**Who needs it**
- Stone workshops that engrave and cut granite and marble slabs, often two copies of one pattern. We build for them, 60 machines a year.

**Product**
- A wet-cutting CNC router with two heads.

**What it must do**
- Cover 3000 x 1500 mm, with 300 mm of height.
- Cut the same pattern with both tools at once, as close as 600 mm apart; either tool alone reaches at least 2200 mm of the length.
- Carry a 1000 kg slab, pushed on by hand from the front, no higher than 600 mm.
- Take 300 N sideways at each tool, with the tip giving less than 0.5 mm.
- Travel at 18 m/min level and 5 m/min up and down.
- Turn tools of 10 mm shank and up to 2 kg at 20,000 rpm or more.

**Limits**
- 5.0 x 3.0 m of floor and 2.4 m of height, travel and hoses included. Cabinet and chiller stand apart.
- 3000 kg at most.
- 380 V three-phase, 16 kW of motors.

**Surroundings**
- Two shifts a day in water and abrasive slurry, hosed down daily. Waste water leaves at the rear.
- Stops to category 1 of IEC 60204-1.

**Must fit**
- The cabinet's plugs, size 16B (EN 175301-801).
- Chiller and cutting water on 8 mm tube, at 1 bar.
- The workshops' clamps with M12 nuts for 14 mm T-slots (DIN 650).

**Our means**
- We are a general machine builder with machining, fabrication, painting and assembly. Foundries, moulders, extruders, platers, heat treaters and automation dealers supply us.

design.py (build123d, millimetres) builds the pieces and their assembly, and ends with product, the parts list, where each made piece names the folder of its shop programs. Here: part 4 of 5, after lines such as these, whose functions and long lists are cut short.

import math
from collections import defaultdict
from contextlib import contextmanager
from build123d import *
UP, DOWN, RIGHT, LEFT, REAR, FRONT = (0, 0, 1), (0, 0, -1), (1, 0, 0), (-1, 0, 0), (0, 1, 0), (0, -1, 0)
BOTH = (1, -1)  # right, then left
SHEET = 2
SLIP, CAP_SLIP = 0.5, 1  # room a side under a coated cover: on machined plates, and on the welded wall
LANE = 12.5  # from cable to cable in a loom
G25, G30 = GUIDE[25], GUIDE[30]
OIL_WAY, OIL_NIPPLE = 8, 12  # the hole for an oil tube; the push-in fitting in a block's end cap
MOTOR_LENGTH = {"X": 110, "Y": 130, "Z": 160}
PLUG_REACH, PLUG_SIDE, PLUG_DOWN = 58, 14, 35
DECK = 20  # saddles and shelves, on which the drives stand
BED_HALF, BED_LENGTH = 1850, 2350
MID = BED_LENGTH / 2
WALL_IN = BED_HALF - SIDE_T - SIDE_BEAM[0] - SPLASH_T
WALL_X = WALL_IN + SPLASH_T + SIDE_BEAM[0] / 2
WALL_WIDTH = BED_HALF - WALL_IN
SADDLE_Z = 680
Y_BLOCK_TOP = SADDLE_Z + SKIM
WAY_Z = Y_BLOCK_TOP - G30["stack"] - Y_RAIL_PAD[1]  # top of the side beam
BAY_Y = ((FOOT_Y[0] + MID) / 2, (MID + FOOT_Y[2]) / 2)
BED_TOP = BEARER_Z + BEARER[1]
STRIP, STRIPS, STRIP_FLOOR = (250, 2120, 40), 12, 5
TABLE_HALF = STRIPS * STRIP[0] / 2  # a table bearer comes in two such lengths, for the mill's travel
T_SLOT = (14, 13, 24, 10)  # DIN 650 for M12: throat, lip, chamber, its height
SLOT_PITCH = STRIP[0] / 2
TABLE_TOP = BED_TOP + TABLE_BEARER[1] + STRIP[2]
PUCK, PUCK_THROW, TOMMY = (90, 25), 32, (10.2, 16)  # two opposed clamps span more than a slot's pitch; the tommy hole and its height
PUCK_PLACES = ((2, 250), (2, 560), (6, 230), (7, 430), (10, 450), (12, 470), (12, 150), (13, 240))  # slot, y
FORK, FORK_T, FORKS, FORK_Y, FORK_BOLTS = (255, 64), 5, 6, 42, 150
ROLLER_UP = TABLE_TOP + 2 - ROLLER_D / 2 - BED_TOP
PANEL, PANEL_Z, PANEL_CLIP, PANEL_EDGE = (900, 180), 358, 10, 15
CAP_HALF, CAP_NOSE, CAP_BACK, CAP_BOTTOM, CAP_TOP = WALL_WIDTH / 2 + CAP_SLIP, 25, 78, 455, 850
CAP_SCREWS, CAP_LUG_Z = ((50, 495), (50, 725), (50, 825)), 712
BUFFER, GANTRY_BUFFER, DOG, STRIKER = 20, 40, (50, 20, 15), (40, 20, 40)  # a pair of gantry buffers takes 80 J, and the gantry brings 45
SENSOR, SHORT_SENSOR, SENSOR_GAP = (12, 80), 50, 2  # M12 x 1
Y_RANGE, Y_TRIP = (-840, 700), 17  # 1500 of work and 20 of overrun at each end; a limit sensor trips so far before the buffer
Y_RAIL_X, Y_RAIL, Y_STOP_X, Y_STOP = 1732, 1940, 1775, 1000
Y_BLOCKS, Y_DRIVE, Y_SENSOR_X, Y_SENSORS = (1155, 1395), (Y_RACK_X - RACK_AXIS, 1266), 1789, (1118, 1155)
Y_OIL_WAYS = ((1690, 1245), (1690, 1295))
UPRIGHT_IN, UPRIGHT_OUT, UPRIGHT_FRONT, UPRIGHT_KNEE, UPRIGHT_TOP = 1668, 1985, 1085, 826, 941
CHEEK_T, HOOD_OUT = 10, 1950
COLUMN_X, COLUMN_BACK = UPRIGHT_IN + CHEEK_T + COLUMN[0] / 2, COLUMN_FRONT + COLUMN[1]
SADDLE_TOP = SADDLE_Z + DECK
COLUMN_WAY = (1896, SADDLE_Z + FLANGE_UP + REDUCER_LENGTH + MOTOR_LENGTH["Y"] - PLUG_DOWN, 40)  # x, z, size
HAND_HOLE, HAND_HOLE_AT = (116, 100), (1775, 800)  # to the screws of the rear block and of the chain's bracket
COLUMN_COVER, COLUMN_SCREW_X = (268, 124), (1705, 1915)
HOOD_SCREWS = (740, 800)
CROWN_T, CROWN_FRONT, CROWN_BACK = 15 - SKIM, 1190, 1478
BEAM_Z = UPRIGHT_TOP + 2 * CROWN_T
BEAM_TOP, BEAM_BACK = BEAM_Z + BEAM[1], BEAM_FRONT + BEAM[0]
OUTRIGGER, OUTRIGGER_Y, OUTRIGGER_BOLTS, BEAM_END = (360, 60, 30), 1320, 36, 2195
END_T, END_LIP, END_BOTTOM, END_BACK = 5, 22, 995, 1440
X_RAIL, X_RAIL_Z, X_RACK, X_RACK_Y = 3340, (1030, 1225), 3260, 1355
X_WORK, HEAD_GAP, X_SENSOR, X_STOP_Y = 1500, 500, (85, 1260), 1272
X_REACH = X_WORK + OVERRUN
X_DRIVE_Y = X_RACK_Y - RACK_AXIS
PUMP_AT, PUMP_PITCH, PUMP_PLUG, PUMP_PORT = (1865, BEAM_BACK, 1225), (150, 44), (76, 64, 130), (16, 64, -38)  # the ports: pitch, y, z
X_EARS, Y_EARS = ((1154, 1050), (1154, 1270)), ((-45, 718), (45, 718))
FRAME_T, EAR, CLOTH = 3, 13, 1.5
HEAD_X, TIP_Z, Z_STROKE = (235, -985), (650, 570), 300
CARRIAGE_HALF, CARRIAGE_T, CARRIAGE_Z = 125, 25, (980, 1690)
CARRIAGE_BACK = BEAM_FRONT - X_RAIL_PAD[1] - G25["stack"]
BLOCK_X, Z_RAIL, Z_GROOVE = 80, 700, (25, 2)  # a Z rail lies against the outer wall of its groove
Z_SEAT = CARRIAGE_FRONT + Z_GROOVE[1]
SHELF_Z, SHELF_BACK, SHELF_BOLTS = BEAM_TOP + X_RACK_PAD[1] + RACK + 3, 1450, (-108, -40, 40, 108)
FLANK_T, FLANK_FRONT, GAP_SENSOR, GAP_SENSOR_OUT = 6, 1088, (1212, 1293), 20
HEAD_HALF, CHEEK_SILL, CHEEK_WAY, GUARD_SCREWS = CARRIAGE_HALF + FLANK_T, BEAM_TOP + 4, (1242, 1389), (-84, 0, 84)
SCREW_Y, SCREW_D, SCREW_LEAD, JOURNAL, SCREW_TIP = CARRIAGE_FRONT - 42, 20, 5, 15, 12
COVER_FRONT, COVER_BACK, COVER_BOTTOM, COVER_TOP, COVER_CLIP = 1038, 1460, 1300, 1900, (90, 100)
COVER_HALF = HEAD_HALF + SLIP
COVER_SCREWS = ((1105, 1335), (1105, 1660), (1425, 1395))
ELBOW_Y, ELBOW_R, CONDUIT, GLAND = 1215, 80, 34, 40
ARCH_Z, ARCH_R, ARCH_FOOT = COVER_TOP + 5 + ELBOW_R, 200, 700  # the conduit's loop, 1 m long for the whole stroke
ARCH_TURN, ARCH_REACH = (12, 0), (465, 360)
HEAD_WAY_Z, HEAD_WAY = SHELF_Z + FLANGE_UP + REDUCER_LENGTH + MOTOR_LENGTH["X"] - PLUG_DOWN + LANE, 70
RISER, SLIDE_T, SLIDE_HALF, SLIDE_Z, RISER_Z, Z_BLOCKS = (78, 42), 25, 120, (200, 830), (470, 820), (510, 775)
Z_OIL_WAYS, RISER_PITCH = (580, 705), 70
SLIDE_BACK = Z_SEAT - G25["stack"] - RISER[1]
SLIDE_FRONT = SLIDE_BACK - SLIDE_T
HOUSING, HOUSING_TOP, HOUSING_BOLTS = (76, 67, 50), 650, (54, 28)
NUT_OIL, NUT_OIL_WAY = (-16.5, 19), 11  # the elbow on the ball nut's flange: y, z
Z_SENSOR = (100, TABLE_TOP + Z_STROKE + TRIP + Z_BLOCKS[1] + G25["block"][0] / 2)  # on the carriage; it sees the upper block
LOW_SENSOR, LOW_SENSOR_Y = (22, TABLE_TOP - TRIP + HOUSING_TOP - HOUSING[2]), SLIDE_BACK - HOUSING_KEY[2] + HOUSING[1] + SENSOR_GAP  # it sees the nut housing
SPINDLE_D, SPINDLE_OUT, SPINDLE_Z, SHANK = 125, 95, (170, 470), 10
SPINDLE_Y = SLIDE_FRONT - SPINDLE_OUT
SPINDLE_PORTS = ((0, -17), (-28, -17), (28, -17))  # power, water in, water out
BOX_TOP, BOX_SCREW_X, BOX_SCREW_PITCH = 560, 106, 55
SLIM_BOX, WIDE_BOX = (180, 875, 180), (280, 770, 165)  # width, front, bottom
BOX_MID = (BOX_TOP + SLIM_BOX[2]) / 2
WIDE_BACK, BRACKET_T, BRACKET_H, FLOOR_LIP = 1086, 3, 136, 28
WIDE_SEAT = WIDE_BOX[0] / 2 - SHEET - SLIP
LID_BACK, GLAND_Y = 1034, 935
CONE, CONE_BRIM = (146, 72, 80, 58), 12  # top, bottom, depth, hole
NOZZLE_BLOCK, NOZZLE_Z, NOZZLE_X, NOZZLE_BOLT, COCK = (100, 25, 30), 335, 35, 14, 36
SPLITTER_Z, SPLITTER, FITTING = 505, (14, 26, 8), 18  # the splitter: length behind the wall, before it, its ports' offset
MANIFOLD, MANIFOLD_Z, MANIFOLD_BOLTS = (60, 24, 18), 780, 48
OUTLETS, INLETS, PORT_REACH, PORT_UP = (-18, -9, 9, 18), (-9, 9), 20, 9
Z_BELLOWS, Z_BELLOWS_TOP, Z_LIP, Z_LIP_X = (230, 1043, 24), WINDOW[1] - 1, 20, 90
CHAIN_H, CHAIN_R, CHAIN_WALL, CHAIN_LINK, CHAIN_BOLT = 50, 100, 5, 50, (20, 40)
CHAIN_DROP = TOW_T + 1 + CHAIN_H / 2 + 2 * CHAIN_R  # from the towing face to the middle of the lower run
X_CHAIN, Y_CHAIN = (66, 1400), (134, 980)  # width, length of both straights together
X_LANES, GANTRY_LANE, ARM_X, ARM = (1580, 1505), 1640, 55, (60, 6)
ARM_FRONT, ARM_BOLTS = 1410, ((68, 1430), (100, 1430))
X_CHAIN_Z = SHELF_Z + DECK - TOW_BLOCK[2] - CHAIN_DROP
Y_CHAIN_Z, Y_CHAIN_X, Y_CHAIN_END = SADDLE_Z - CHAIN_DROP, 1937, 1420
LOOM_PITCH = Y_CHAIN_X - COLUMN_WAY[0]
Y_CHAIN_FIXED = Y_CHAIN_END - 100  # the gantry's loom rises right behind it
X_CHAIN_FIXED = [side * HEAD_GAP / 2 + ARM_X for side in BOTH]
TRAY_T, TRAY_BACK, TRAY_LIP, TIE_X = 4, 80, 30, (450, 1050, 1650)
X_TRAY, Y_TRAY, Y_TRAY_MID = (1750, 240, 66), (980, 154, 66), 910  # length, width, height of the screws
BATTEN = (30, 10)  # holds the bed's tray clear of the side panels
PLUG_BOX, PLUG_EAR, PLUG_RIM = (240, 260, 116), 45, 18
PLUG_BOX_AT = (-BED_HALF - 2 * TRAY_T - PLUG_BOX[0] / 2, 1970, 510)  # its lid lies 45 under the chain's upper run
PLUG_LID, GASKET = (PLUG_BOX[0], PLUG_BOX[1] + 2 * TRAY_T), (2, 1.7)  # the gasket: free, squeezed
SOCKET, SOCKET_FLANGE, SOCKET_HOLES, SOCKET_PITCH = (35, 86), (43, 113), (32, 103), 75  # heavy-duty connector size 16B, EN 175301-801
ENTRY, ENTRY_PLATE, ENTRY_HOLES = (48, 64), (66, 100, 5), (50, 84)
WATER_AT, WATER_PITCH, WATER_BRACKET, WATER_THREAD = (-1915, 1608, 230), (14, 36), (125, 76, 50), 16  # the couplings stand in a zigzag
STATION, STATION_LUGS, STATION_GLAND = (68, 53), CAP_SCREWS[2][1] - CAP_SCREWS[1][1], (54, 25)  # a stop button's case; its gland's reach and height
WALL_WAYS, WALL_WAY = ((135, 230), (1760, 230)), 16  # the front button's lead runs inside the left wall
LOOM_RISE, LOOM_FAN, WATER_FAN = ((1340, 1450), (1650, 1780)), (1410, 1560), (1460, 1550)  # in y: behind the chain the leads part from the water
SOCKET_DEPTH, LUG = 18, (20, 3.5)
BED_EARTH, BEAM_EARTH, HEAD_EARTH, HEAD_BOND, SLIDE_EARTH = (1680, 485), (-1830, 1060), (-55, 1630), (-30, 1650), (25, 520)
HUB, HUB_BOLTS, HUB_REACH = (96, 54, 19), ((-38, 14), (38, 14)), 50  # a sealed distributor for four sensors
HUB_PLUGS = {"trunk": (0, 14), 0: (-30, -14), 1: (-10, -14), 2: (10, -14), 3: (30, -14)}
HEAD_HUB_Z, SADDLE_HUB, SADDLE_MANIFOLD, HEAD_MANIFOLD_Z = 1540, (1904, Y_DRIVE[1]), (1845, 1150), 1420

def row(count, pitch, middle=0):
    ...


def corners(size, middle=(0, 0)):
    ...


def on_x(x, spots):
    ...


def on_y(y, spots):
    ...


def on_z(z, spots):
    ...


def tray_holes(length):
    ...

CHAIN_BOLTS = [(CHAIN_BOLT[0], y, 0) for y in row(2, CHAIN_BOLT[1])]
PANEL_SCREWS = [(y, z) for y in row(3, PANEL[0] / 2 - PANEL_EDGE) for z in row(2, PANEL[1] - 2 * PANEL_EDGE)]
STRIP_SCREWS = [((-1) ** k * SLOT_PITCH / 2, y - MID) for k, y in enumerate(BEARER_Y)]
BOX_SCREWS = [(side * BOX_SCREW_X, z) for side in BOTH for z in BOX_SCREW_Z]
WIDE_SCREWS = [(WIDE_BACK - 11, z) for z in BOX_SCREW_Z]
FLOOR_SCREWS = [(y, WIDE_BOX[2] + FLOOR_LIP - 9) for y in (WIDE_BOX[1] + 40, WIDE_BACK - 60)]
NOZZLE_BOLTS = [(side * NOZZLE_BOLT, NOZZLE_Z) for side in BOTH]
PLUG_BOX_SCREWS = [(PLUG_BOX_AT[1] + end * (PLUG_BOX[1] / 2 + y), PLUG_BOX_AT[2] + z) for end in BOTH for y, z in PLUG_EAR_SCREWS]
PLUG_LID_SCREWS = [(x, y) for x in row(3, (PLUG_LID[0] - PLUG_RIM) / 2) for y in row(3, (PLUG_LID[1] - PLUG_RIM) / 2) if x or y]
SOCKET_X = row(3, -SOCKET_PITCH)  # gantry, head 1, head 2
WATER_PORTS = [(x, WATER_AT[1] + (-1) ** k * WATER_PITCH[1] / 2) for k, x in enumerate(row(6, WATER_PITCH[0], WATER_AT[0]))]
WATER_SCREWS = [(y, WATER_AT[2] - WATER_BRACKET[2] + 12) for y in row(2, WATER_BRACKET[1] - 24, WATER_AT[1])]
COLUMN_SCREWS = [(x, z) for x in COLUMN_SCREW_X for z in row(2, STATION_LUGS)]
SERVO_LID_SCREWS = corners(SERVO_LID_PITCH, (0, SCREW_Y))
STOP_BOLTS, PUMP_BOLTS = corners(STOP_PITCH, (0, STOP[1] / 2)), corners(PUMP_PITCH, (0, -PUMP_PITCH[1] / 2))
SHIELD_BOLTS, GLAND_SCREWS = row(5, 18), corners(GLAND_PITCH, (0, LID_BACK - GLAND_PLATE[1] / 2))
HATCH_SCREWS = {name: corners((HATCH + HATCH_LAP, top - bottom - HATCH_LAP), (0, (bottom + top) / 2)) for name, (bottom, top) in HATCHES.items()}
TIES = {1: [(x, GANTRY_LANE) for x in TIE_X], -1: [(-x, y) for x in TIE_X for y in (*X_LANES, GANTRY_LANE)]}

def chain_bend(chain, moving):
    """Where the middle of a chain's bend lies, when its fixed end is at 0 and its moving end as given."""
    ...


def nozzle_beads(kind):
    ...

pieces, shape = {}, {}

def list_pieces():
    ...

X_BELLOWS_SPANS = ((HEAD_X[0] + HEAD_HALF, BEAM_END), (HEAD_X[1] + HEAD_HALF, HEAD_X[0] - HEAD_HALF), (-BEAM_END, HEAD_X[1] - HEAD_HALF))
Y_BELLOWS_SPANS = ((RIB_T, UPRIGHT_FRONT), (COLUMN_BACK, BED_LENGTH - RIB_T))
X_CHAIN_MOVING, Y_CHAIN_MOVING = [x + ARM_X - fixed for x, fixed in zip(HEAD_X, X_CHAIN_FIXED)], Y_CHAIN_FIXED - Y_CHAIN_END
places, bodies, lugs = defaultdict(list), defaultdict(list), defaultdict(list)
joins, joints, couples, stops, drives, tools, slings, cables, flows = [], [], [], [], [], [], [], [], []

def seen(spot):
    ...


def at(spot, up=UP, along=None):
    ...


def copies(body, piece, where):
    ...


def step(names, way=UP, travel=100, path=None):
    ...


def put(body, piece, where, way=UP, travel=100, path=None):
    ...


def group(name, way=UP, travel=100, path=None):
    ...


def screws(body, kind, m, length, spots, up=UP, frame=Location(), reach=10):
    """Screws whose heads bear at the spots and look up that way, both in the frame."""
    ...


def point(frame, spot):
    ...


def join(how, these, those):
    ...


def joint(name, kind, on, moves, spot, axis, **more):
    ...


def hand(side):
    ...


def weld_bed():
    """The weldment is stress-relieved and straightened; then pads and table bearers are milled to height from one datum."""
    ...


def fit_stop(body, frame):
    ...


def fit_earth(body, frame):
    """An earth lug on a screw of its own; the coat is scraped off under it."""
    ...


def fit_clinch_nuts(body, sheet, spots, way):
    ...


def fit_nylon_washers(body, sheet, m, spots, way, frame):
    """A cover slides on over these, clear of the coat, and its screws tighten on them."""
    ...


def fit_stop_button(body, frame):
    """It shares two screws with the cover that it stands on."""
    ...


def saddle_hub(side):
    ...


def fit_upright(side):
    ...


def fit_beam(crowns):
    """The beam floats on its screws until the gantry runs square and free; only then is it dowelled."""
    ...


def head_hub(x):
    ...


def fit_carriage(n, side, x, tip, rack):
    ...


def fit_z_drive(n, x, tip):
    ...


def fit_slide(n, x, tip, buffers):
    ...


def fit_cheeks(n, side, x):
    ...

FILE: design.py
def fit_spindle_box(n, side, x, tip):
    slide, frame = f"slide {n}", Pos(x, 0, tip)
    kind, (wide, front, bottom) = ("Wide", WIDE_BOX) if side > 0 else ("Slim", SLIM_BOX)
    both_hands = [frame * at((0, 0, BOX_MID), (0, 0, s), (s, 0, 0)) for s in BOTH]
    lip = WIDE_SEAT - BRACKET_T
    if side > 0:
        for s, place in zip(BOTH, both_hands):
            with group(f"{hand(s)} box bracket", FRONT, 250):
                bracket = put(slide, "Box bracket", [place])
                fit_clinch_nuts(slide, bracket, [point(frame, spot) for spot in on_x(s * lip, WIDE_SCREWS)], (-s, 0, 0))
        screws(slide, "Button", 5, 12, on_y(SLIDE_FRONT - BRACKET_T, BOX_SCREWS), FRONT, frame)
    with group(f"{kind} spindle box", FRONT, 320):
        wall, flanks = put(slide, f"{kind} box front", [frame]), []
        for s, place in zip(BOTH, both_hands):
            flank = put(slide, f"{kind} box side", [frame * Pos(s * (wide - SHEET) / 2, 0) if side > 0 else place], (s, 0, 0))
            join("weld", wall, flank)
            flanks.append(flank)
        if side > 0:
            for s, flank in zip(BOTH, flanks):
                fit_nylon_washers(slide, flank, 5, on_x(s * (wide / 2 - SHEET), WIDE_SCREWS + FLOOR_SCREWS), (-s, 0, 0), frame)
        fit_clinch_nuts(slide, wall, [point(frame, spot) for spot in on_y(front + SHEET, NOZZLE_BOLTS)], REAR)
        fit_clinch_nuts(slide, wall, [point(frame, spot) for spot in on_z(BOX_TOP - SHEET, GLAND_SCREWS)], DOWN)
        put(slide, "Water splitter", [at((x, front, tip + SPLITTER_Z), FRONT)], FRONT)
        put(slide, "Thin nut M12", [at((x, front + SHEET, tip + SPLITTER_Z), REAR)], REAR, 30)
    with group(f"Gland plate {n}", UP, 30):
        put(slide, "Gland plate", [(x, 0, tip + BOX_TOP)])
        put(slide, "Conduit gland", [(x, GLAND_Y, tip + BOX_TOP + SHEET)])
        put(slide, "Gland nut", [at((x, GLAND_Y, tip + BOX_TOP), DOWN)], DOWN, 30)
    screws(slide, "Button", 5, 8, on_z(BOX_TOP + SHEET, GLAND_SCREWS), UP, frame)
    if side > 0:
        with group("Splash floor", path=[(0, 0, -200), (0, -400, 0)]):
            floor = put(slide, "Box floor", [(x, 0, tip + bottom)])
            join("weld", floor, put(slide, "Splash cone", [(x, SPINDLE_Y, tip + bottom - CONE[2])], DOWN))
            for s in BOTH:
                fit_clinch_nuts(slide, floor, [point(frame, spot) for spot in on_x(s * lip, FLOOR_SCREWS)], (-s, 0, 0))
        for s in BOTH:
            screws(slide, "Button", 5, 8, on_x(s * wide / 2, WIDE_SCREWS + FLOOR_SCREWS), (s, 0, 0), frame)
    else:
        screws(slide, "Button", 5, 12, on_y(SLIDE_FRONT - SHEET, BOX_SCREWS), FRONT, frame)
    y, z = front - NOZZLE_BLOCK[1] / 2, tip + NOZZLE_Z - NOZZLE_BLOCK[2] / 2
    with group(f"Nozzles {n}", FRONT, 150):
        put(slide, "Nozzle block", [(x, y, tip + NOZZLE_Z)])
        put(slide, "Push fitting", [(x + s * NOZZLE_X, y, z + NOZZLE_BLOCK[2]) for s in BOTH], UP, 30)
        put(slide, "Nozzle cock", [(x + s * NOZZLE_X, y, z) for s in BOTH], DOWN, 30)
        aim = math.degrees(math.atan2(NOZZLE_X, SPINDLE_Y - y))
        nozzles = [Location((x + s * NOZZLE_X, y, z - COCK), s * aim) for s in BOTH]
        put(slide, f"{kind} box nozzle", nozzles, DOWN, 30)
    for nozzle in nozzles:
        mouth, jet = point(nozzle, (0, 0, COCK + NOZZLE_BLOCK[2] + FITTING - 3)), point(nozzle * nozzle_beads(kind)[-1], (0, 0, -25))
        flows.append({"of": "water", "bar": 1, "in": seen(mouth), "out": seen(jet), "bore": 4})
    screws(slide, "Cap", 5, 30, on_y(front - NOZZLE_BLOCK[1], NOZZLE_BOLTS), FRONT, frame)


def fit_head_cover(n, side, x, tip):
    head, slide, frame = f"head {n}", f"slide {n}", Pos(x, 0, 0)
    put(head, "Tow block", [(x + ARM_X + CHAIN_BOLT[0], X_LANES[n - 1], SHELF_Z + DECK)], UP, 600)
    put(head, f"{'Long' if side > 0 else 'Short'} chain arm", [(x, 0, SHELF_Z + DECK)], UP, 600)
    screws(head, "Cap", 6, 16, on_z(SHELF_Z + DECK + ARM[1], ARM_BOLTS), UP, frame)
    screws(head, "Cap", 5, 40, [(x + ARM_X + CHAIN_BOLT[0], y, SHELF_Z + DECK + ARM[1]) for y in row(2, CHAIN_BOLT[1], X_LANES[n - 1])])
    with group(f"Head cover {n}", UP, 620):
        back = put(head, "Cover back", [frame])
        sides = [put(head, "Cover side", [(x + s * (COVER_HALF + SHEET / 2), 0, 0)], (s, 0, 0))[0] for s in BOTH]
        join("weld", back, sides)
        front = put(head, "Cover front", [(x, COVER_FRONT, 0)], FRONT)
        join("weld", front, back + sides)
        for s, flank in zip(BOTH, sides):
            fit_nylon_washers(head, [flank], 5, on_x(s * COVER_HALF, COVER_SCREWS), (-s, 0, 0), frame)
        fit_clinch_nuts(head, front, [(x + s * Z_LIP_X, COVER_FRONT + SHEET, Z_BELLOWS_TOP + Z_LIP / 2) for s in BOTH], REAR)
        fit_clinch_nuts(head, back, [(x + u, COVER_BACK - SHEET, z) for spots in HATCH_SCREWS.values() for u, z in spots], FRONT)
        fit_clinch_nuts(head, back, [(x + u, y, COVER_TOP - SHEET) for u, y in SERVO_LID_SCREWS], DOWN)
        put(head, "Servo lid", [(x, 0, COVER_TOP)])
        screws(head, "Button", 5, 8, on_z(COVER_TOP + SHEET, SERVO_LID_SCREWS), UP, frame)
        put(head, "Conduit elbow", [Location((x, ELBOW_Y, COVER_TOP), ARCH_TURN[n - 1])])
        put(head, "Gland nut", [at((x, ELBOW_Y, COVER_TOP - SHEET), DOWN)], DOWN, 30)
    for name, spots in HATCH_SCREWS.items():
        put(head, f"{name} hatch", [(x, COVER_BACK, 0)], path=[(0, 0, 45), (0, 100, 0)])
        screws(head, "Button", 5, 8, on_y(COVER_BACK + SHEET, spots), REAR, frame)
        if name == "Lower":
            put(head, "Grommet", [at((x, COVER_BACK + SHEET, HEAD_WAY_Z), REAR)], path=[(0, 0, 45), (0, 100, 0)])
    for s in BOTH:
        screws(head, "Button", 5, 8, on_x(s * (COVER_HALF + SHEET), COVER_SCREWS), (s, 0, 0), frame)
    slings.append([*put(slide, f"{hand(side)} head bellows", [(x, 0, tip + SLIDE_Z[1])], FRONT), slide, head])
    screws(slide, "Button", 5, 12, [(x + s * Z_LIP_X, SLIDE_FRONT - FRAME_T, tip + SLIDE_Z[1] - Z_LIP / 2) for s in BOTH], FRONT)
    screws(head, "Button", 5, 8, [(x + s * Z_LIP_X, COVER_FRONT - FRAME_T, Z_BELLOWS_TOP + Z_LIP / 2) for s in BOTH], FRONT)


Y_CHAIN_FRAME = at((-Y_CHAIN_X, Y_CHAIN_FIXED, Y_CHAIN_Z), UP, FRONT)
X_CHAIN_FRAMES = [Pos(x, y, X_CHAIN_Z) for x, y in zip(X_CHAIN_FIXED, X_LANES)]

FRONT_STOP = at((-BED_HALF - CAP_SLIP - SHEET, CAP_SCREWS[1][0], CAP_SCREWS[1][1] + STATION_LUGS / 2), LEFT)  # at the loading side
GANTRY_STOP = at((COLUMN_SCREW_X[1], COLUMN_BACK + SHEET, HAND_HOLE_AT[1]), REAR, LEFT)  # on the right upright


def fit_tray(body, name, size, frame):
    put(body, name, [frame], tuple(Plane(frame).y_dir), 200)
    screws(body, "Button", 6, 12, [(x, TRAY_T, size[2]) for x in tray_holes(size[0])], REAR, frame)


def fit_chain(body, name, tower, end, frame, moving):
    step(copies(body, name, [frame]) + copies(tower, end, [frame * Pos(moving, 0, CHAIN_DROP)]), UP, 250)
    screws(body, "Button", 5, 10, CHAIN_BOLTS, DOWN, frame * Pos(0, 0, -CHAIN_H / 2 - TRAY_T))


def fit_side_panels():
    for side in BOTH:
        for y in BAY_Y:
            frame = at((side * BED_HALF, y, PANEL_Z), UP, (side, 0, 0))
            put("bed", "Side panel", [frame], (side, 0, 0), 200)
            screws("bed", "Button", 5, 8, on_x(SHEET, PANEL_SCREWS), RIGHT, frame)


def fit_connector_box():
    """A sealed box for the leads alone."""
    frame, (_, long, high) = Pos(PLUG_BOX_AT), PLUG_BOX
    with group("Connector box", LEFT, 300):
        box = put("bed", "Connector box", [frame])
        ends = put("bed", "Connector panel", [frame * Pos(0, long / 2)], REAR) + put("bed", "Connector apron", [frame * Pos(0, -long / 2)], FRONT)
        join("weld", box, ends)
        join("weld", put("bed", "Connector rim", [frame * Pos(0, 0, high / 2)]), box + ends)
    screws("bed", "Button", 6, 10, on_x(-BED_HALF - TRAY_T, PLUG_BOX_SCREWS), LEFT)
    for x, loom in zip(SOCKET_X, ("Gantry", "Head", "Head")):
        socket, entry = [frame * at((x, end * (long / 2 + TRAY_T), 0), (0, end, 0), (-end, 0, 0)) for end in BOTH]
        put("bed", "Cable socket", [socket], REAR)
        screws("bed", "Cap", 4, 8, on_z(4, corners(SOCKET_HOLES)), UP, socket)
        put("bed", f"{loom} cable entry", [entry], FRONT)
        screws("bed", "Button", 4, 12, on_z(ENTRY_PLATE[2], corners(ENTRY_HOLES)), UP, entry)
    top = frame * Pos(0, 0, high / 2 + TRAY_T)
    put("bed", "Connector gasket", [top])
    put("bed", "Connector lid", [top * Pos(0, 0, GASKET[1])])
    screws("bed", "Button", 4, 8, on_z(GASKET[1] + SHEET, PLUG_LID_SCREWS), UP, top)


def fit_supply():
    fit_tray("bed", "Bed tray", Y_TRAY, at((-BED_HALF - BATTEN[1], Y_TRAY_MID, Y_CHAIN_Z - CHAIN_H / 2), UP, REAR))
    fit_chain("bed", "Bed chain", "gantry", "Bed chain end", Y_CHAIN_FRAME, Y_CHAIN_MOVING)
    fit_earth("bed", at((-BED_HALF, *BED_EARTH), LEFT))
    join("snap", put("bed", "Wall grommet", [at(spot, LEFT) for spot in on_x(-BED_HALF, WALL_WAYS)], LEFT, 20), ["Left side plate-1"])
    fit_connector_box()
    put("bed", "Water bracket", [Location()], LEFT, 200)
    screws("bed", "Button", 6, 10, on_x(-BED_HALF - TRAY_T, WATER_SCREWS), LEFT)
    put("bed", "Water coupling", on_z(WATER_AT[2], WATER_PORTS), UP, 40)
    put("bed", "Bulkhead nut", [at(spot, DOWN) for spot in on_z(WATER_AT[2] - TRAY_T, WATER_PORTS)], DOWN, 40)


def fit_beam_back():
    floor = X_CHAIN_Z - CHAIN_H / 2
    for side in BOTH:
        fit_tray("gantry", f"{hand(side)} beam tray", X_TRAY, Pos(side * X_TRAY[0] / 2, BEAM_BACK, floor))
        put("gantry", "Cable tie", on_z(floor, TIES[side]))
        screws("gantry", "Button", 4, 6, on_z(floor + 2, TIES[side]))
    for n, side, frame, moving in zip((1, 2), BOTH, X_CHAIN_FRAMES, X_CHAIN_MOVING):
        fit_chain("gantry", f"{hand(side)} head chain", f"head {n}", "Head chain end", frame, moving)
    fit_earth("gantry", at(*on_y(BEAM_BACK, [BEAM_EARTH]), REAR, DOWN))
    put("gantry", "Oil pump", [PUMP_AT], REAR, 200)
    screws("gantry", "Button", 6, 12, on_y(4, PUMP_BOLTS), REAR, Pos(PUMP_AT))


def fit_table():
    strips = []  # each goes in over the lip at the right, and slides across under the tools
    for x in row(STRIPS, STRIP[0]):
        strips += put("bed", "Table strip", [(x, MID, TABLE_TOP - STRIP[2])], path=[(TABLE_HALF - x, 0, 0), (0, 0, STRIP[2]), (0, -BED_LENGTH, 0)])
    screws("bed", "Cap", 6, 16, [(x + u, MID + v, TABLE_TOP - STRIP[2] + STRIP_FLOOR) for x in row(STRIPS, STRIP[0]) for u, v in STRIP_SCREWS], reach=STRIP[2])
    spots = [(row(2 * STRIPS, SLOT_PITCH)[slot], y) for slot, y in PUCK_PLACES]
    for x, y in sorted(spots, key=lambda spot: -spot[1]):
        put("bed", "T nut", [(x, y, TABLE_TOP - T_SLOT[1])], path=[(0, MID - STRIP[1] / 2 - 15 - y, 0), (0, 0, 100)])
    put("bed", "Work clamp", [(x - PUCK_THROW, y, TABLE_TOP) for x, y in spots], UP, 400)
    screws("bed", "Cap", 12, 30, on_z(TABLE_TOP + PUCK[1] - 13, spots))
    for k, x in enumerate(row(FORKS, 2 * FORK[0]), 1):
        axle, roller = (x, FORK_Y, BED_TOP + ROLLER_UP), f"roller {k}"
        put("bed", "Roller fork", [(x, FORK_Y, BED_TOP)], FRONT)
        screws("bed", "Button", 8, 16, [(u, FORK_Y, BED_TOP + FORK_T) for u in row(2, FORK_BOLTS, x)])
        with group(f"Roller {k}", FRONT):
            put("bed", "Roller axle", [at(axle, RIGHT)])
            put(roller, "Roller", [at(axle, RIGHT)], RIGHT, FORK[0])
        for side in BOTH:
            screws("bed", "Button", 8, 16, [(side * FORK[0] / 2, 0, 0)], (side, 0, 0), Pos(axle))
        joint(roller, "hinge", "bed", roller, axle, RIGHT)
    return strips


def fit_bellows(name, frame, length, ears, first, second):
    carrier = max(first, second, key=list(bodies).index)
    slings.append([*put(carrier, name, [frame], UP, 450), first, second])
    screws(first, "Button", 5, 8, on_x(FRAME_T, ears), RIGHT, frame)
    screws(second, "Button", 5, 8, on_x(length - FRAME_T, ears), LEFT, frame)


def fit_covers():
    for side in BOTH:
        out, middle = (side, 0, 0), side * (UPRIGHT_IN + HOOD_OUT) / 2
        with group(f"{hand(side)} hood", FRONT):
            hood = put("gantry", "Upright hood" if side > 0 else "Left upright hood", [(middle, 0, 0)])
            fit_clinch_nuts("gantry", hood, [(side * WALL_X + x, UPRIGHT_FRONT + SHEET, z) for x, z in Y_EARS], REAR)
        screws("gantry", "Button", 5, 8, [(x, UPRIGHT_FRONT, z) for x in row(2, HOOD_OUT - UPRIGHT_IN - CHEEK_T, middle) for z in HOOD_SCREWS], FRONT)
        cover = at((0, COLUMN_BACK, HAND_HOLE_AT[1]), (0, 0, side), out)
        put("gantry", "Column cover", [cover], REAR)
        screws("gantry", "Button", 4, 8, on_y(SHEET, COLUMN_SCREWS[:2] if side > 0 else COLUMN_SCREWS), REAR, cover)
        put("gantry", f"{hand(side)} end plate", [(side * BEAM_END, 0, 0)], out)
        screws("gantry", "Button", 8, 16, [(side * (BEAM_END + END_T), y, BEAM_TOP + OUTRIGGER[2] / 2) for y in row(2, OUTRIGGER_BOLTS, OUTRIGGER_Y)], out)
        for name, (front, back), ends in zip(("Front", "Rear"), Y_BELLOWS_SPANS, (("bed", "gantry"), ("gantry", "bed"))):
            fit_bellows(f"{name} bed bellows", at((side * WALL_X, front if side > 0 else back, 0), UP, (0, side, 0)), back - front, Y_EARS, *ends[::side])
        for end, name in zip(BOTH, ("front", "rear")):
            frame = at((side * (WALL_IN + WALL_WIDTH / 2), MID - end * MID, 0), UP, (end, 0, 0))
            with group(f"{hand(side)} {name} cap", (0, -end, 0)):
                face = put("bed", "Cap face", [frame])
                flanks = [put("bed", "Cap side", [frame * Pos(s * (CAP_HALF + SHEET / 2), 0)], (s * end, 0, 0)) for s in BOTH]
                for s, flank in zip(BOTH, flanks):
                    join("weld", face, flank)
                    fit_nylon_washers("bed", flank, 4, on_x(s * CAP_HALF, CAP_SCREWS), (-s, 0, 0), frame)
            for s in BOTH:
                spots = CAP_SCREWS[:1] if (side, name, s) == (-1, "front", -1) else CAP_SCREWS  # there the stop button takes the upper two
                screws("bed", "Button", 4, 8, on_x(s * (CAP_HALF + SHEET), spots), (s, 0, 0), frame)
    fit_stop_button("bed", FRONT_STOP)
    fit_stop_button("gantry", GANTRY_STOP)
    for name, (left, right), ends in zip(("Right", "Middle", "Left"), X_BELLOWS_SPANS, (("head 1", "gantry"), ("head 2", "head 1"), ("gantry", "head 2"))):
        fit_bellows(f"{name} beam bellows", Pos(left, 0, 0), right - left, X_EARS, *ends)


def fit_machine():
    weld_bed()
    fit_side_panels()
    fit_supply()
    joint("Y", "slide", "bed", "gantry", (Y_RAIL_X, Y_DRIVE[1], SADDLE_Z), REAR, range=Y_RANGE)
    rack = fit_beam([fit_upright(side) for side in BOTH])
    buffers = []
    for n, side, x, tip in zip((1, 2), BOTH, HEAD_X, TIP_Z):
        parked = {f"X{3 - n}": -side * X_REACH - HEAD_X[2 - n]}
        joint(f"X{n}", "slide", "gantry", f"head {n}", (x, CARRIAGE_BACK, X_RAIL_Z[1]), RIGHT, range=sorted((side * X_REACH - x, side * (HEAD_GAP - X_REACH) - x)), after=parked)
        fit_carriage(n, side, x, tip, rack)
        fit_slide(n, x, tip, fit_z_drive(n, x, tip))
        buffers.append(fit_cheeks(n, side, x))
        fit_spindle_box(n, side, x, tip)
    fit_beam_back()
    for n, side, x, tip in zip((1, 2), BOTH, HEAD_X, TIP_Z):
        fit_head_cover(n, side, x, tip)
        stop = fit_stop("gantry", at((side * (X_REACH + HEAD_GAP / 2), X_STOP_Y, BEAM_TOP), UP, (0, -side, 0)))
        stops.append({"joint": f"X{n}", "at": side * X_REACH - x, "between": [buffers[n - 1][side], stop]})
        stops.append({"joint": f"X{n}", "at": side * (HEAD_GAP - X_REACH) - x, "between": [buffers[n - 1][-side], buffers[2 - n][side]]})
    strips = fit_table()
    fit_covers()
    return strips


# ---------------------------------------------------------------- cables, water and oil
SPINDLE_LEAD, MOTOR_LEAD, ENCODER_LEAD = (12, "#d8701c rubber"), (9, "#d8701c rubber"), (7, "black rubber")
SIGNAL_LEAD, SENSOR_LEAD, HOSE = (6, "grey rubber"), (4, "black rubber"), (CONDUIT, "black plastic")
EARTH_LEAD, WATER, OIL = (5, "green rubber"), (8, "white plastic"), (4, "#5b5a50 plastic")
LEAST_BEND, PLUG_IN = 3.4, 4  # in diameters; how far a lead reaches into its socket
HEAD_LOOM = {"X motor": (-1, -1, MOTOR_LEAD), "spindle": (0, -1, SPINDLE_LEAD), "Z motor": (1, -1, MOTOR_LEAD), "oil": (0, -1.8, OIL),
             "coolant in": (-1, 0, WATER), "cutting water": (0, 0, WATER), "coolant out": (1, 0, WATER),
             "X encoder": (-1.1, 1, ENCODER_LEAD), "earth": (-0.4, 1, EARTH_LEAD), "signals": (0.3, 1, SIGNAL_LEAD), "Z encoder": (1.1, 1, ENCODER_LEAD)}
GANTRY_LOOM = {"Left motor": (-1, -1, MOTOR_LEAD), "Right motor": (1, -1, MOTOR_LEAD),
               "pump": (-0.35, 0, SIGNAL_LEAD), "Left signals": (0.4, 0, SIGNAL_LEAD), "Right stop": (1.1, 0, SIGNAL_LEAD),
               "Left encoder": (-1.1, 1, ENCODER_LEAD), "earth": (-0.4, 1, EARTH_LEAD), "Right encoder": (0.35, 1, ENCODER_LEAD), "Right signals": (1.1, 1, SIGNAL_LEAD)}
BED_LOOM = {"front stop": (0, -2, SIGNAL_LEAD), "bed earth": (1, -2, EARTH_LEAD)}
IN_CONDUIT = {"spindle": (0, -7), "coolant in": (-9.5, 0), "coolant out": (9.5, 0), "cutting water": (0, 8), "oil": (8.5, -8), "bond": (-8.5, -8)}
IN_COLUMN = {"motor": (-6, 0), "encoder": (6, 0), "signals": (-9, -9), "oil": (0, 12)}


def run(body, *spots, radius=0, frame=Location()):
    """The corners of a cable's way on one body."""
    return [(body, Vector(point(frame, spot)), radius) for spot in spots]


def legs(route):
    return [b - a for (_, a, _), (_, b, _) in zip(route, route[1:])]


def abreast(route, offset):
    """The way of one cable of a loom, which keeps its place in the loom round each corner."""
    ways, offset, lane = [leg.normalized() for leg in legs(route)], Vector(offset), []
    for (body, spot, radius), a, b in zip(route, ways[:1] + ways, ways + ways[-1:]):
        corner = offset - a * (offset.dot(a + b) / a.dot(a + b))
        lane.append((body, spot + corner, radius))
        offset = corner - b * corner.dot(b)
    return lane


def lay(kind, route):
    """Lays a cable along its way, with a round bend at each corner."""
    (d, finish), lengths, ways = kind, [leg.length for leg in legs(route)], [leg.normalized() for leg in legs(route)]
    turns = list(zip(route, ways[:1] + ways, ways + ways[-1:]))
    reach = [max(radius, LEAST_BEND * d) * (b - a).length / (b + a).length for (_, _, radius), a, b in turns]
    room = [1, *[min(1, length / max(a + b, 1)) for length, a, b in zip(lengths, reach, reach[1:])], 1]
    through = []
    for k, ((body, spot, _), a, b) in enumerate(turns):
        for way, side in ((a, -1), (b, 1)):
            there = seen(spot + way * (side * reach[k] * min(room[k:k + 2])))
            if not through or math.dist(there, through[-1][1]) > 1:
                through.append([body, there, seen(way)])
    cables.append({"d": d, "finish": finish, "through": through})


def down_chain(tower, body, frame, chain, moving, across=0):
    """Round a chain's bend, from the upper run to the lower."""
    far, radius = chain_bend(chain, moving) + CHAIN_R, CHAIN_R + CHAIN_H
    return run(tower, (far, across, 2 * CHAIN_R), radius=radius, frame=frame) + run(body, (far, across, 0), radius=radius, frame=frame)


def to_base(socket, lane):
    """Down behind the left upright and through the bed's chain."""
    across = (1 - socket) * LOOM_PITCH
    x = across - Y_CHAIN_X
    return (run("gantry", (x, lane, X_CHAIN_Z), (x, lane, Y_CHAIN_Z + 2 * CHAIN_R)) + down_chain("gantry", "bed", Y_CHAIN_FRAME, Y_CHAIN, Y_CHAIN_MOVING, across)
            + run("bed", (x, Y_CHAIN_FIXED, Y_CHAIN_Z)))


def socket_back(socket, across=0, up=0):
    return Vector(PLUG_BOX_AT) + (SOCKET_X[socket] + across * LANE, PLUG_BOX[1] / 2 + TRAY_T - SOCKET_DEPTH, up * LANE)


def to_socket(socket, lane):
    """A loom's way from the beam's tray to its socket: the gantry's rises over the water, and a head's swings outside it."""
    route, end = to_base(socket, lane), socket_back(socket)
    x, (foot, crest) = route[-1][1].X, LOOM_RISE[socket > 0]
    low = [(x, LOOM_FAN[0]), (end.X, LOOM_FAN[1]), (end.X, foot)] if socket else [(x, foot)]
    return route + run("bed", *on_z(Y_CHAIN_Z, low), (end.X, crest, end.Z), end)


def from_hub(body, frame, plug, rise):
    return run(body, *[(*HUB_PLUGS[plug], z) for z in (HUB_REACH, rise)], frame=frame)


def from_lug(body, length, which=0):
    return run(body, (LUG[0], 0, LUG[1]), (length, 0, LUG[1]), frame=lugs[body][which])


def from_button(body, frame, length):
    return run(body, (STATION_GLAND[0], 0, STATION_GLAND[1]), (length, 0, STATION_GLAND[1]), frame=frame)


def from_pump(port, z):
    x, y = PUMP_AT[0] + row(4, PUMP_PORT[0])[port], PUMP_AT[1] + PUMP_PORT[1]
    return run("gantry", (x, y, PUMP_AT[2] + PUMP_PORT[2] + PLUG_IN), (x, y, z))


def oil_along_tray(port, x):
    y, z = BEAM_BACK + 12 + 8 * port, X_CHAIN_Z - 10 - 6 * port
    return from_pump(port, z) + run("gantry", (X_TRAY[0], y, z), (x, y, z))


def wire_head(n, side, x, tip):
    """Lays a head's leads and oil; gives the ways of its water tubes as far as the end of the bed's chain."""
    head, slide, hub = f"head {n}", f"slide {n}", head_hub(x)
    front, plate = (WIDE_BOX if side > 0 else SLIM_BOX)[1], CARRIAGE_BACK + PORT_UP

    def on_head(*spots, radius=0):
        return run(head, *spots, radius=radius, frame=Pos(x, 0, 0))

    def on_slide(*spots, radius=0):
        return run(slide, *spots, radius=radius, frame=Pos(x, 0, tip))

    elbow = Location((x, ELBOW_Y, ARCH_Z), ARCH_TURN[n - 1])
    arch = run(head, (0, -ARCH_REACH[n - 1], 0), radius=ARCH_R, frame=elbow) + on_slide((0, GLAND_Y, ARCH_FOOT), radius=3 * ARCH_R)
    lay(HOSE, run(head, (0, -ELBOW_R, 0), frame=elbow) + arch + on_slide((0, GLAND_Y, BOX_TOP)))
    rise = COVER_BACK - 55
    conduit = (on_head((0, ELBOW_Y, COVER_TOP - 70)) + on_head((0, ELBOW_Y, ARCH_Z), radius=ELBOW_R) + arch + on_slide((0, GLAND_Y, BOX_TOP - 25)))
    inside = {name: abreast(conduit[::-1], (u, -v)) for name, (u, v) in IN_CONDUIT.items()}
    ends = {name: on_slide(*[(u, SPINDLE_Y + v, SPINDLE_Z[1] + z) for z in (12, 27)]) + inside[name] for name, (u, v) in zip(IN_CONDUIT, SPINDLE_PORTS)}
    ends["cutting water"] = on_slide((0, front + SPLITTER[0], SPLITTER_Z), (0, GLAND_Y - IN_CONDUIT["cutting water"][1], SPLITTER_Z)) + inside["cutting water"][1:]
    z = CARRIAGE_Z[1] + DECK + MOTOR_LENGTH["Z"] - PLUG_DOWN
    tops = {**dict.fromkeys(ends, HEAD_WAY_Z + 90), "X encoder": HEAD_WAY_Z + 65, "earth": HEAD_WAY_Z + 80, "signals": HEAD_WAY_Z + 100, "Z encoder": z - 95}
    near, far = row(2, 2 * PLUG_SIDE, SCREW_Y)
    ends["Z encoder"] = on_head((PLUG_REACH, far, z), (90, far, z), (90, X_DRIVE_Y, z))
    ends["Z motor"] = on_head((PLUG_REACH, near, z), (110, near, z), (110, rise - LANE, z), *on_z(HEAD_WAY_Z - LANE, [(110, rise - LANE), (LANE, rise - LANE)]))
    (near, far), z = row(2, 2 * PLUG_SIDE, X_DRIVE_Y), HEAD_WAY_Z - LANE
    ends["X motor"] = on_head(*on_z(z, [(-PLUG_REACH, far), (-105, far), (-105, rise - LANE), (-LANE, rise - LANE)]))
    ends["X encoder"] = on_head((-PLUG_REACH, near, z), (-85, near, z), *on_z(tops["X encoder"], [(-85, near), (-85, rise + LANE)]))
    ends["signals"] = from_hub(head, hub, "trunk", 70) + on_head((-70, X_DRIVE_Y, tops["signals"]), (-70, rise + LANE, tops["signals"]))
    ends["earth"] = from_lug(head, 50) + on_head((HEAD_EARTH[0], rise + LANE, tops["earth"]))
    inlet, z = HEAD_MANIFOLD_Z + PORT_REACH, HEAD_WAY_Z + HEAD_LOOM["oil"][1] * LANE
    ends["oil"] = on_head((INLETS[0], plate, inlet), (INLETS[0], plate, inlet + 25), (-55, plate + 30, z - 20), (-55, rise - 15, z - 20), (0, rise + 20, z))

    lane, clear = X_LANES[n - 1], min(X_CHAIN_FIXED) - 90 * (2 - n)  # the oil crosses the tray where no chain rolls
    loom = (on_head((0, COVER_BACK - 20, HEAD_WAY_Z), (0, lane, HEAD_WAY_Z), (0, lane, X_CHAIN_Z + 2 * CHAIN_R), radius=LEAST_BEND * SPINDLE_LEAD[0])
            + down_chain(head, "gantry", X_CHAIN_FRAMES[n - 1], X_CHAIN, X_CHAIN_MOVING[n - 1]))
    tubes = []
    for name, (across, up, kind) in HEAD_LOOM.items():
        offset = (across * LANE, 0, up * LANE)
        route = ends[name] + on_head(*[(across * LANE, rise + up * LANE, z) for z in (tops[name], HEAD_WAY_Z + up * LANE)]) if name in tops else ends[name]
        if kind is OIL:
            over = run("gantry", (clear - 70, lane + up * LANE, X_CHAIN_Z + 28), (clear - 70, BEAM_BACK + 26, X_CHAIN_Z + 28))
            lay(OIL, route + abreast(loom + run("gantry", (clear - 25, lane, X_CHAIN_Z)), offset)[1:] + over + oil_along_tray(n, clear)[::-1])
        elif kind is WATER:
            tubes.append(route + abreast(loom + to_base(n, lane), offset)[1:])
        else:
            lay(kind, route + abreast(loom + to_socket(n, lane), offset)[1:])

    u, y = side * X_SENSOR[0], X_SENSOR[1]
    z, low = BEAM_TOP + DOG[2] + SENSOR_GAP + SENSOR[1], HEAD_HUB_Z + HUB_PLUGS[0][1]
    lay(SENSOR_LEAD, from_hub(head, hub, 3, y - CARRIAGE_BACK) + on_head((-HUB_PLUGS[3][0], y, low - 40), (u, y, z + 40), (u, y, z)))
    (u, z), y = Z_SENSOR, Z_SEAT - G25["lift"] + SENSOR_GAP + SENSOR[1]
    lay(SENSOR_LEAD, from_hub(head, hub, 0, 70) + on_head((u, y + 20, low), (u, y + 20, z), (u, y, z)))

    def under_shelf(plug, u):
        return from_hub(head, hub, plug, 68) + on_head((u, plate + 38, SHELF_Z + 80), (u, plate, SHELF_Z + 35))

    (u, z), y = LOW_SENSOR, LOW_SENSOR_Y + SHORT_SENSOR
    lay(SENSOR_LEAD, under_shelf(1, 0) + on_head((0, plate, z + 55), (0, y + 18, z + 30), (u, y + 18, z), (u, y, z)))
    if side > 0:
        y, z = GAP_SENSOR
        lay(SENSOR_LEAD, under_shelf(2, -26) + on_head((-26, plate, z), (-50, y, z), (SENSOR[1] - HEAD_HALF - GAP_SENSOR_OUT, y, z)))

    y = SLIDE_FRONT - PORT_UP
    for outlet in OUTLETS:
        s, upper = math.copysign(1, outlet), abs(outlet) == max(OUTLETS)
        z, nipple, behind = X_RAIL_Z[upper], G25["block"][0] / 2 + OIL_NIPPLE, SLIDE_BACK + RISER[1] + PORT_UP
        lay(OIL, on_head((outlet, plate, HEAD_MANIFOLD_Z - PORT_REACH), (outlet, plate, SHELF_Z - 25), (0.6 * outlet, plate, SHELF_Z - 60), (0.6 * outlet, plate, z),
                         (s * (BLOCK_X - nipple), plate, z)))
        z, sag = Z_OIL_WAYS[upper], MANIFOLD_Z - (60 if upper else 80)
        lay(OIL, on_slide((outlet, y, MANIFOLD_Z - PORT_REACH), (outlet, y, sag), (s * BLOCK_X, y - 7, sag - 80), radius=20)
            + on_slide((s * BLOCK_X, y - 7, z), (s * BLOCK_X, behind, z), (s * BLOCK_X, behind, Z_BLOCKS[upper] + BOTH[upper] * nipple)))
    z = HOUSING_TOP + NUT_OIL[1]
    lay(OIL, on_slide((0, y, MANIFOLD_Z - PORT_REACH), (0, y, z), (0, SCREW_Y + NUT_OIL[0] - OIL_NIPPLE, z)))
    (u, v), low, top = IN_CONDUIT["oil"], BOX_TOP - 30, MANIFOLD_Z + PORT_REACH
    lay(OIL, on_slide((INLETS[1], y, top), (INLETS[1], y, top + 16), (45, y + 4, top + 16), (45, y + 4, low), (u, GLAND_Y - v, low)) + inside["oil"][1:]
        + on_head((u, ELBOW_Y + v, COVER_TOP - 120), (58, plate + 10, CARRIAGE_Z[1]), (58, plate + 10, inlet + 60), (INLETS[1], plate, inlet + 25), (INLETS[1], plate, inlet)))
    u, v = IN_CONDUIT["bond"]
    lay(EARTH_LEAD, from_lug(slide, 42) + on_slide((u, GLAND_Y - v, SLIDE_EARTH[1])) + inside["bond"][1:] + from_lug(head, 80, 1)[::-1])
    y, z = front - NOZZLE_BLOCK[1] / 2, NOZZLE_Z + NOZZLE_BLOCK[2] / 2 + FITTING
    for s in BOTH:
        loop = [(s * SPLITTER[2], front - out, SPLITTER_Z + up) for out, up in ((SPLITTER[1], 0), (45, 0), (125, 70), (163, 27))]
        lay(WATER, on_slide(*loop, (s * NOZZLE_X, y, z + 20), (s * NOZZLE_X, y, z)))
    return tubes


def wire_upright(side):
    hub, (way_x, way_z, _) = saddle_hub(side), COLUMN_WAY

    def here(*spots):
        return run("gantry", *[(side * x, y, z) for x, y, z in spots])

    def column(name, *ys):
        return here(*[(way_x + IN_COLUMN[name][0], y, way_z + IN_COLUMN[name][1]) for y in ys])

    tail, (x, y), z = WAY_Z + DOG[2] + SENSOR_GAP + SENSOR[1], SADDLE_MANIFOLD, SADDLE_TOP + PORT_UP
    nipple, low, out = G30["block"][0] / 2 + OIL_NIPPLE, Y_BLOCK_TOP - PORT_UP, x - PORT_REACH
    for end, plug, sensor, block_y, (u, v) in zip(BOTH, range(4)[::side], Y_SENSORS, Y_BLOCKS, Y_OIL_WAYS):
        lay(SENSOR_LEAD, from_hub("gantry", hub, plug, 72) + here((Y_SENSOR_X, sensor, tail + 55), (Y_SENSOR_X, sensor, tail)))
        outlet, high = y + end * max(OUTLETS), z + 40 - 5 * end  # the middle outlets are plugged
        lay(OIL, here((out, outlet, z), (out - 17, outlet, z), (out - 17, outlet, high), (u, outlet, high), (u, v, high), (u, v, low),
                      (Y_RAIL_X, v, low), (Y_RAIL_X, block_y + end * nipple, low)))
    behind, inlet = PUMP_AT[1] + PUMP_PORT[1], y + INLETS[1]
    source = from_pump(3, X_CHAIN_Z) if side > 0 else oil_along_tray(0, -X_TRAY[0] - 40)
    lay(OIL, source + here((way_x, behind, BEAM_Z + 40)) + column("oil", behind, CROWN_FRONT + 25) + here((x + 50, inlet, z + 50), (x + 50, inlet, z), (x + PORT_REACH, inlet, z)))

    ends = {"signals": from_hub("gantry", hub, "trunk", way_z + IN_COLUMN["signals"][1] - SADDLE_TOP)}
    for name, s in (("motor", 1), ("encoder", -1)):
        ends[name] = here((Y_DRIVE[0] + PLUG_REACH, Y_DRIVE[1] + s * PLUG_SIDE, way_z)) + column(name, Y_DRIVE[1] + s * PLUG_SIDE)
    ends = {name: route + column(name, COLUMN_BACK + 35) for name, route in ends.items()}
    loom, onward = here((way_x, COLUMN_BACK + 90, way_z), (way_x, GANTRY_LANE, way_z)), to_socket(0, GANTRY_LANE)
    loom += here((way_x, GANTRY_LANE, X_CHAIN_Z)) + onward if side > 0 else onward[1:]
    if side > 0:
        ends["stop"] = from_button("gantry", GANTRY_STOP, 80) + here((COLUMN_SCREW_X[1] - 80, COLUMN_BACK + 90, way_z))
    for name, route in ends.items():
        across, up, kind = GANTRY_LOOM[f"{hand(side)} {name}"]
        lay(kind, route + abreast(loom, (-side * across * LANE, 0, -side * up * LANE)))


def wire_beam():
    def in_loom(name, start):
        across, up, _ = GANTRY_LOOM[name]
        return abreast(run("gantry", (start, GANTRY_LANE, X_CHAIN_Z)) + to_socket(0, GANTRY_LANE), (0, up * LANE, -across * LANE))

    x, y, z = point(Pos(PUMP_AT), PUMP_PLUG)
    lay(SIGNAL_LEAD, run("gantry", (x, y, z), (x, y, X_CHAIN_Z)) + in_loom("pump", x))
    (x, z), down = BEAM_EARTH, in_loom("earth", 0)[2:]
    u, y, _ = down[0][1]
    lay(EARTH_LEAD, from_lug("gantry", 45) + run("gantry", (x, y + 40, z - 45), (u, y + 40, z - 45), (u, y, z - 85)) + down)


def wire_bed():
    (front, z), (rear, _) = WALL_WAYS
    button, end = from_button("bed", FRONT_STOP, front - CAP_SCREWS[1][0]), socket_back(0, *BED_LOOM["front stop"][:2])
    inside = [(button[-1][1].X, front), (-WALL_X, front), (-WALL_X, rear), (end.X, rear)]
    lay(SIGNAL_LEAD, button + run("bed", *on_z(z, inside), (end.X, rear, end.Z), end))
    end = socket_back(0, *BED_LOOM["bed earth"][:2])
    lay(EARTH_LEAD, from_lug("bed", 45) + run("bed", (end.X, LOOM_RISE[1][1], end.Z), end))


def run_cables():
    water = []
    for n, side, x, tip in zip((1, 2), BOTH, HEAD_X, TIP_Z):
        water += wire_head(n, side, x, tip)
        wire_upright(side)
    for route, (x, y) in zip(sorted(water, key=lambda tube: tube[-1][1].X), WATER_PORTS):
        level = [(route[-1][1].X, WATER_FAN[0]), (x, WATER_FAN[1]), (x, y)]
        lay(WATER, route + run("bed", *on_z(Y_CHAIN_Z, level), (x, y, WATER_AT[2] + FITTING)))
    wire_beam()
    wire_bed()


def carving(turns, y, x1, x2, tips):
    heights = {f"Z{n}": TABLE_TOP + tips - tip for n, tip in enumerate(TIP_Z, 1)}
    return {"Y": y, "X1": x1, "X2": x2, **heights, "spindle 1": 360 * turns, "spindle 2": 360 * turns}


if __name__ == "__main__":
    list_pieces()
    table = fit_machine()
    run_cables()

    def placed(name):
        return [place * shape[name] for place in places[name]]

    assembly = Compound(children=[
        *placed("Foot plate"),  # Foot plate
        *placed("Foot gusset"),  # Foot gusset
        *placed("Foot web"),  # Foot web
        *placed("Runner"),  # Runner
        *placed("Jack post"),  # Jack post
        *placed("Wall sole"),  # Wall sole
        *placed("Wall rib"),  # Wall rib
        *placed("Wall end"),  # Wall end
        *placed("Side beam"),  # Side beam
        *placed("Right side plate"),  # Right side plate
        *placed("Left side plate"),  # Left side plate
        *placed("Splash wall"),  # Splash wall
        *placed("Leg sole"),  # Leg sole
        *placed("Leg"),  # Leg
        *placed("Cross tie"),  # Cross tie
        *placed("Stringer"),  # Stringer
        *placed("Cross bearer"),  # Cross bearer
        *placed("Front bearer"),  # Front bearer
        *placed("Rear wall"),  # Rear wall
        *placed("Y rail pad"),  # Y rail pad
        *placed("Y rack pad"),  # Y rack pad
        *placed("Sensor dog"),  # Sensor dog
        *placed("End stop"),  # End stop
        *placed("Table bearer"),  # Table bearer
        *placed("Short chain arm"),  # Short chain arm
        *placed("Long chain arm"),  # Long chain arm
        *placed("Right beam tray"),  # Right beam tray
        *placed("Left beam tray"),  # Left beam tray
        *placed("Bed tray"),  # Bed tray
        *placed("Connector panel"),  # Connector panel
        *placed("Connector apron"),  # Connector apron
        *placed("Connector rim"),  # Connector rim
        *placed("Water bracket"),  # Water bracket
        *placed("Leg gusset"),  # Leg gusset
        *placed("Front lip"),  # Front lip
        *placed("Cap lug"),  # Cap lug
        *placed("Tray batten"),  # Tray batten
        *placed("Right saddle"),  # Right saddle
        *placed("Left saddle"),  # Left saddle
        *placed("Column"),  # Column
        *placed("Inner cheek"),  # Inner cheek
        *placed("Outer cheek"),  # Outer cheek
        *placed("Crown plate"),  # Crown plate
        *placed("Beam"),  # Beam
        *placed("Beam foot"),  # Beam foot
        *placed("Beam plug"),  # Beam plug
        *placed("Outrigger"),  # Outrigger
        *placed("X rail pad"),  # X rail pad
        *placed("X rack pad"),  # X rack pad
        *placed("Striker"),  # Striker
        *placed("Foot rib"),  # Foot rib
        *placed("Right end plate"),  # Right end plate
        *placed("Left end plate"),  # Left end plate
        *placed("Bellows guide"),  # Bellows guide
        *placed("Roller fork"),  # Roller fork
        *placed("Bearing retainer"),  # Bearing retainer
        *placed("Lower support"),  # Lower support
        *placed("Upper support"),  # Upper support
        *placed("Side panel"),  # Side panel
        *placed("Cap face"),  # Cap face
        *placed("Cap side"),  # Cap side
        *placed("Upright hood"),  # Upright hood
        *placed("Cover back"),  # Cover back
        *placed("Cover side"),  # Cover side
        *placed("Cover front"),  # Cover front
        *placed("Lower hatch"),  # Lower hatch
        *placed("Upper hatch"),  # Upper hatch
        *placed("Gland plate"),  # Gland plate
        *placed("Slim box front"),  # Slim box front
        *placed("Slim box side"),  # Slim box side
        *placed("Wide box front"),  # Wide box front
        *placed("Wide box side"),  # Wide box side
        *placed("Box floor"),  # Box floor
        *placed("Splash cone"),  # Splash cone
        *placed("Box bracket"),  # Box bracket
        *placed("Left upright hood"),  # Left upright hood
        *placed("Column cover"),  # Column cover
        *placed("Servo lid"),  # Servo lid
        *placed("Connector box"),  # Connector box
        *placed("Connector lid"),  # Connector lid
        *placed("Pinion guard"),  # Pinion guard
        *placed("Middle pan"),  # Middle pan
        *placed("Outer pan"),  # Outer pan
        *placed("Middle drain pan"),  # Middle drain pan
        *placed("Outer drain pan"),  # Outer drain pan
        *placed("Drain pipe"),  # Drain pipe
        *placed("Drain gutter"),  # Drain gutter
        *placed("Roller axle"),  # Roller axle
        *placed("Stop rod"),  # Stop rod
        *placed("Table strip"),  # Table strip
        *placed("Work clamp"),  # Work clamp
        *placed("Drive plate"),  # Drive plate
        *placed("Motor shelf"),  # Motor shelf
        *placed("Z motor plate"),  # Z motor plate
        *placed("Nut housing"),  # Nut housing
        *placed("Clamp seat"),  # Clamp seat
        *placed("Clamp cap"),  # Clamp cap
        *placed("Nozzle block"),  # Nozzle block
        *placed("Tow block"),  # Tow block

        *placed("Carriage plate"),  # Carriage plate
        *placed("Slide plate"),  # Slide plate
        *placed("Riser"),  # Riser
        *placed("Splash shield"),  # Splash shield
        *placed("Carriage cheek"),  # Carriage cheek
        *placed("Sensor cheek"),  # Sensor cheek
        *placed("Connector gasket"),  # Connector gasket
        *placed("Y rail"),  # Y rail
        *placed("Guide block 30"),  # Guide block 30
        *placed("X rail"),  # X rail
        *placed("Z rail"),  # Z rail
        *placed("Guide block 25"),  # Guide block 25
        *placed("Y rack"),  # Y rack
        *placed("X rack"),  # X rack
        *placed("Pinion"),  # Pinion
        *placed("Reducer"),  # Reducer
        *placed("Reducer output"),  # Reducer output
        *placed("Reducer input"),  # Reducer input
        *placed("X servo"),  # X servo
        *placed("X servo rotor"),  # X servo rotor
        *placed("Y servo"),  # Y servo
        *placed("Y servo rotor"),  # Y servo rotor
        *placed("Z servo"),  # Z servo
        *placed("Z servo rotor"),  # Z servo rotor
        *placed("Ball screw"),  # Ball screw
        *placed("Ball nut"),  # Ball nut
        *placed("Tail bearing inner"),  # Tail bearing inner
        *placed("Tail bearing outer"),  # Tail bearing outer
        *placed("Thrust bearing inner"),  # Thrust bearing inner
        *placed("Thrust bearing outer"),  # Thrust bearing outer
        *placed("Lock nut"),  # Lock nut
        *placed("Bearing collar"),  # Bearing collar
        *placed("Circlip"),  # Circlip
        *placed("Coupling"),  # Coupling
        *placed("Spindle"),  # Spindle
        *placed("Spindle shaft"),  # Spindle shaft
        *placed("Collet"),  # Collet
        *placed("Collet nut"),  # Collet nut
        *placed("Diamond burr"),  # Diamond burr
        *placed("Right beam bellows"),  # Right beam bellows
        *placed("Middle beam bellows"),  # Middle beam bellows
        *placed("Left beam bellows"),  # Left beam bellows
        *placed("Front bed bellows"),  # Front bed bellows
        *placed("Rear bed bellows"),  # Rear bed bellows
        *placed("Right head bellows"),  # Right head bellows
        *placed("Left head bellows"),  # Left head bellows
        *placed("Bed chain end"),  # Bed chain end
        *placed("Bed chain"),  # Bed chain
        *placed("Head chain end"),  # Head chain end
        *placed("Right head chain"),  # Right head chain
        *placed("Left head chain"),  # Left head chain
        *placed("Roller"),  # Roller
        *placed("Buffer"),  # Buffer
        *placed("Gantry buffer"),  # Gantry buffer
        *placed("Limit sensor"),  # Limit sensor
        *placed("Short limit sensor"),  # Short limit sensor
        *placed("Gap sensor"),  # Gap sensor
        *placed("Sensor hub"),  # Sensor hub
        *placed("Oil pump"),  # Oil pump
        *placed("Oil manifold"),  # Oil manifold
        *placed("Conduit gland"),  # Conduit gland
        *placed("Conduit elbow"),  # Conduit elbow
        *placed("Gland nut"),  # Gland nut
        *placed("Grommet"),  # Grommet
        *placed("Column grommet"),  # Column grommet
        *placed("Wall grommet"),  # Wall grommet
        *placed("Cable tie"),  # Cable tie
        *placed("Water splitter"),  # Water splitter
        *placed("Push fitting"),  # Push fitting
        *placed("Nozzle cock"),  # Nozzle cock
        *placed("Wide box nozzle"),  # Wide box nozzle
        *placed("Slim box nozzle"),  # Slim box nozzle
        *placed("Cable socket"),  # Cable socket
        *placed("Gantry cable entry"),  # Gantry cable entry
        *placed("Head cable entry"),  # Head cable entry
        *placed("Water coupling"),  # Water coupling
        *placed("Bulkhead nut"),  # Bulkhead nut
        *placed("Stop button"),  # Stop button
        *placed("Earth lug"),  # Earth lug
        *placed("T nut"),  # T nut
        *placed("Thin nut M12"),  # Thin nut M12
        *placed("Clinch nut"),  # Clinch nut
        *placed("Wedge washer"),  # Wedge washer
        *placed("Washer M12"),  # Washer M12
        *placed("Toothed washer"),  # Toothed washer
        *placed("Shaft washer"),  # Shaft washer
        *placed("Nylon washer M4"),  # Nylon washer M4
        *placed("Nylon washer M5"),  # Nylon washer M5
        *placed("Dowel 10"),  # Dowel 10
        *placed("Dowel 8"),  # Dowel 8
        *placed("Dowel 6"),  # Dowel 6
        *placed("Button screw M4x12"),  # Button screw M4x12
        *placed("Button screw M4x6"),  # Button screw M4x6
        *placed("Button screw M4x8"),  # Button screw M4x8
        *placed("Button screw M5x10"),  # Button screw M5x10
        *placed("Button screw M5x12"),  # Button screw M5x12
        *placed("Button screw M5x8"),  # Button screw M5x8
        *placed("Button screw M6x10"),  # Button screw M6x10
        *placed("Button screw M6x12"),  # Button screw M6x12
        *placed("Button screw M6x8"),  # Button screw M6x8
        *placed("Button screw M8x16"),  # Button screw M8x16
        *placed("Button screw M8x20"),  # Button screw M8x20
        *placed("Button screw M8x25"),  # Button screw M8x25
        *placed("Cap screw M10x30"),  # Cap screw M10x30
        *placed("Cap screw M10x35"),  # Cap screw M10x35
        *placed("Cap screw M12x30"),  # Cap screw M12x30
        *placed("Cap screw M4x25"),  # Cap screw M4x25
        *placed("Cap screw M4x8"),  # Cap screw M4x8
        *placed("Cap screw M5x12"),  # Cap screw M5x12
        *placed("Cap screw M5x25"),  # Cap screw M5x25
        *placed("Cap screw M5x30"),  # Cap screw M5x30
        *placed("Cap screw M5x40"),  # Cap screw M5x40
        *placed("Cap screw M6x16"),  # Cap screw M6x16
        *placed("Cap screw M6x20"),  # Cap screw M6x20
        *placed("Cap screw M6x25"),  # Cap screw M6x25
        *placed("Cap screw M8x25"),  # Cap screw M8x25
        *placed("Cap screw M8x30"),  # Cap screw M8x30
        *placed("Cap screw M8x35"),  # Cap screw M8x35
        *placed("Cap screw M8x60"),  # Cap screw M8x60
        *placed("Cap screw M8x65"),  # Cap screw M8x65
        *placed("Cap screw M8x70"),  # Cap screw M8x70
        *placed("Sunk screw M6x16"),  # Sunk screw M6x16
        *placed("Sunk screw M6x20"),  # Sunk screw M6x20
    ])

    product = {
        "name": "Dual-head stone CNC router",
        "yearly": 60,
        "pieces": pieces,
        "bodies": dict(bodies),
        # Screws without a lock washer, the stop rods and the buffers go in with medium thread locker; G1/4 threads with sealant.
        "joins": joins,  # a collet's clamp is closed by its nut and taper, not by a screw across its slit
        "joints": joints,  # each head has its whole range with the other parked at its own end
        "stops": stops,
        "couples": couples,
        # Thrust at 90% efficiency: Y 4 N m and X 2.4 N m through 10:1 at the pinion's pitch radius; Z 2.4 N m on a 5 mm lead.
        "drives": drives,
        "tools": tools,
        "slings": slings,  # the bellows stretch and fold between their end frames, and end no travel
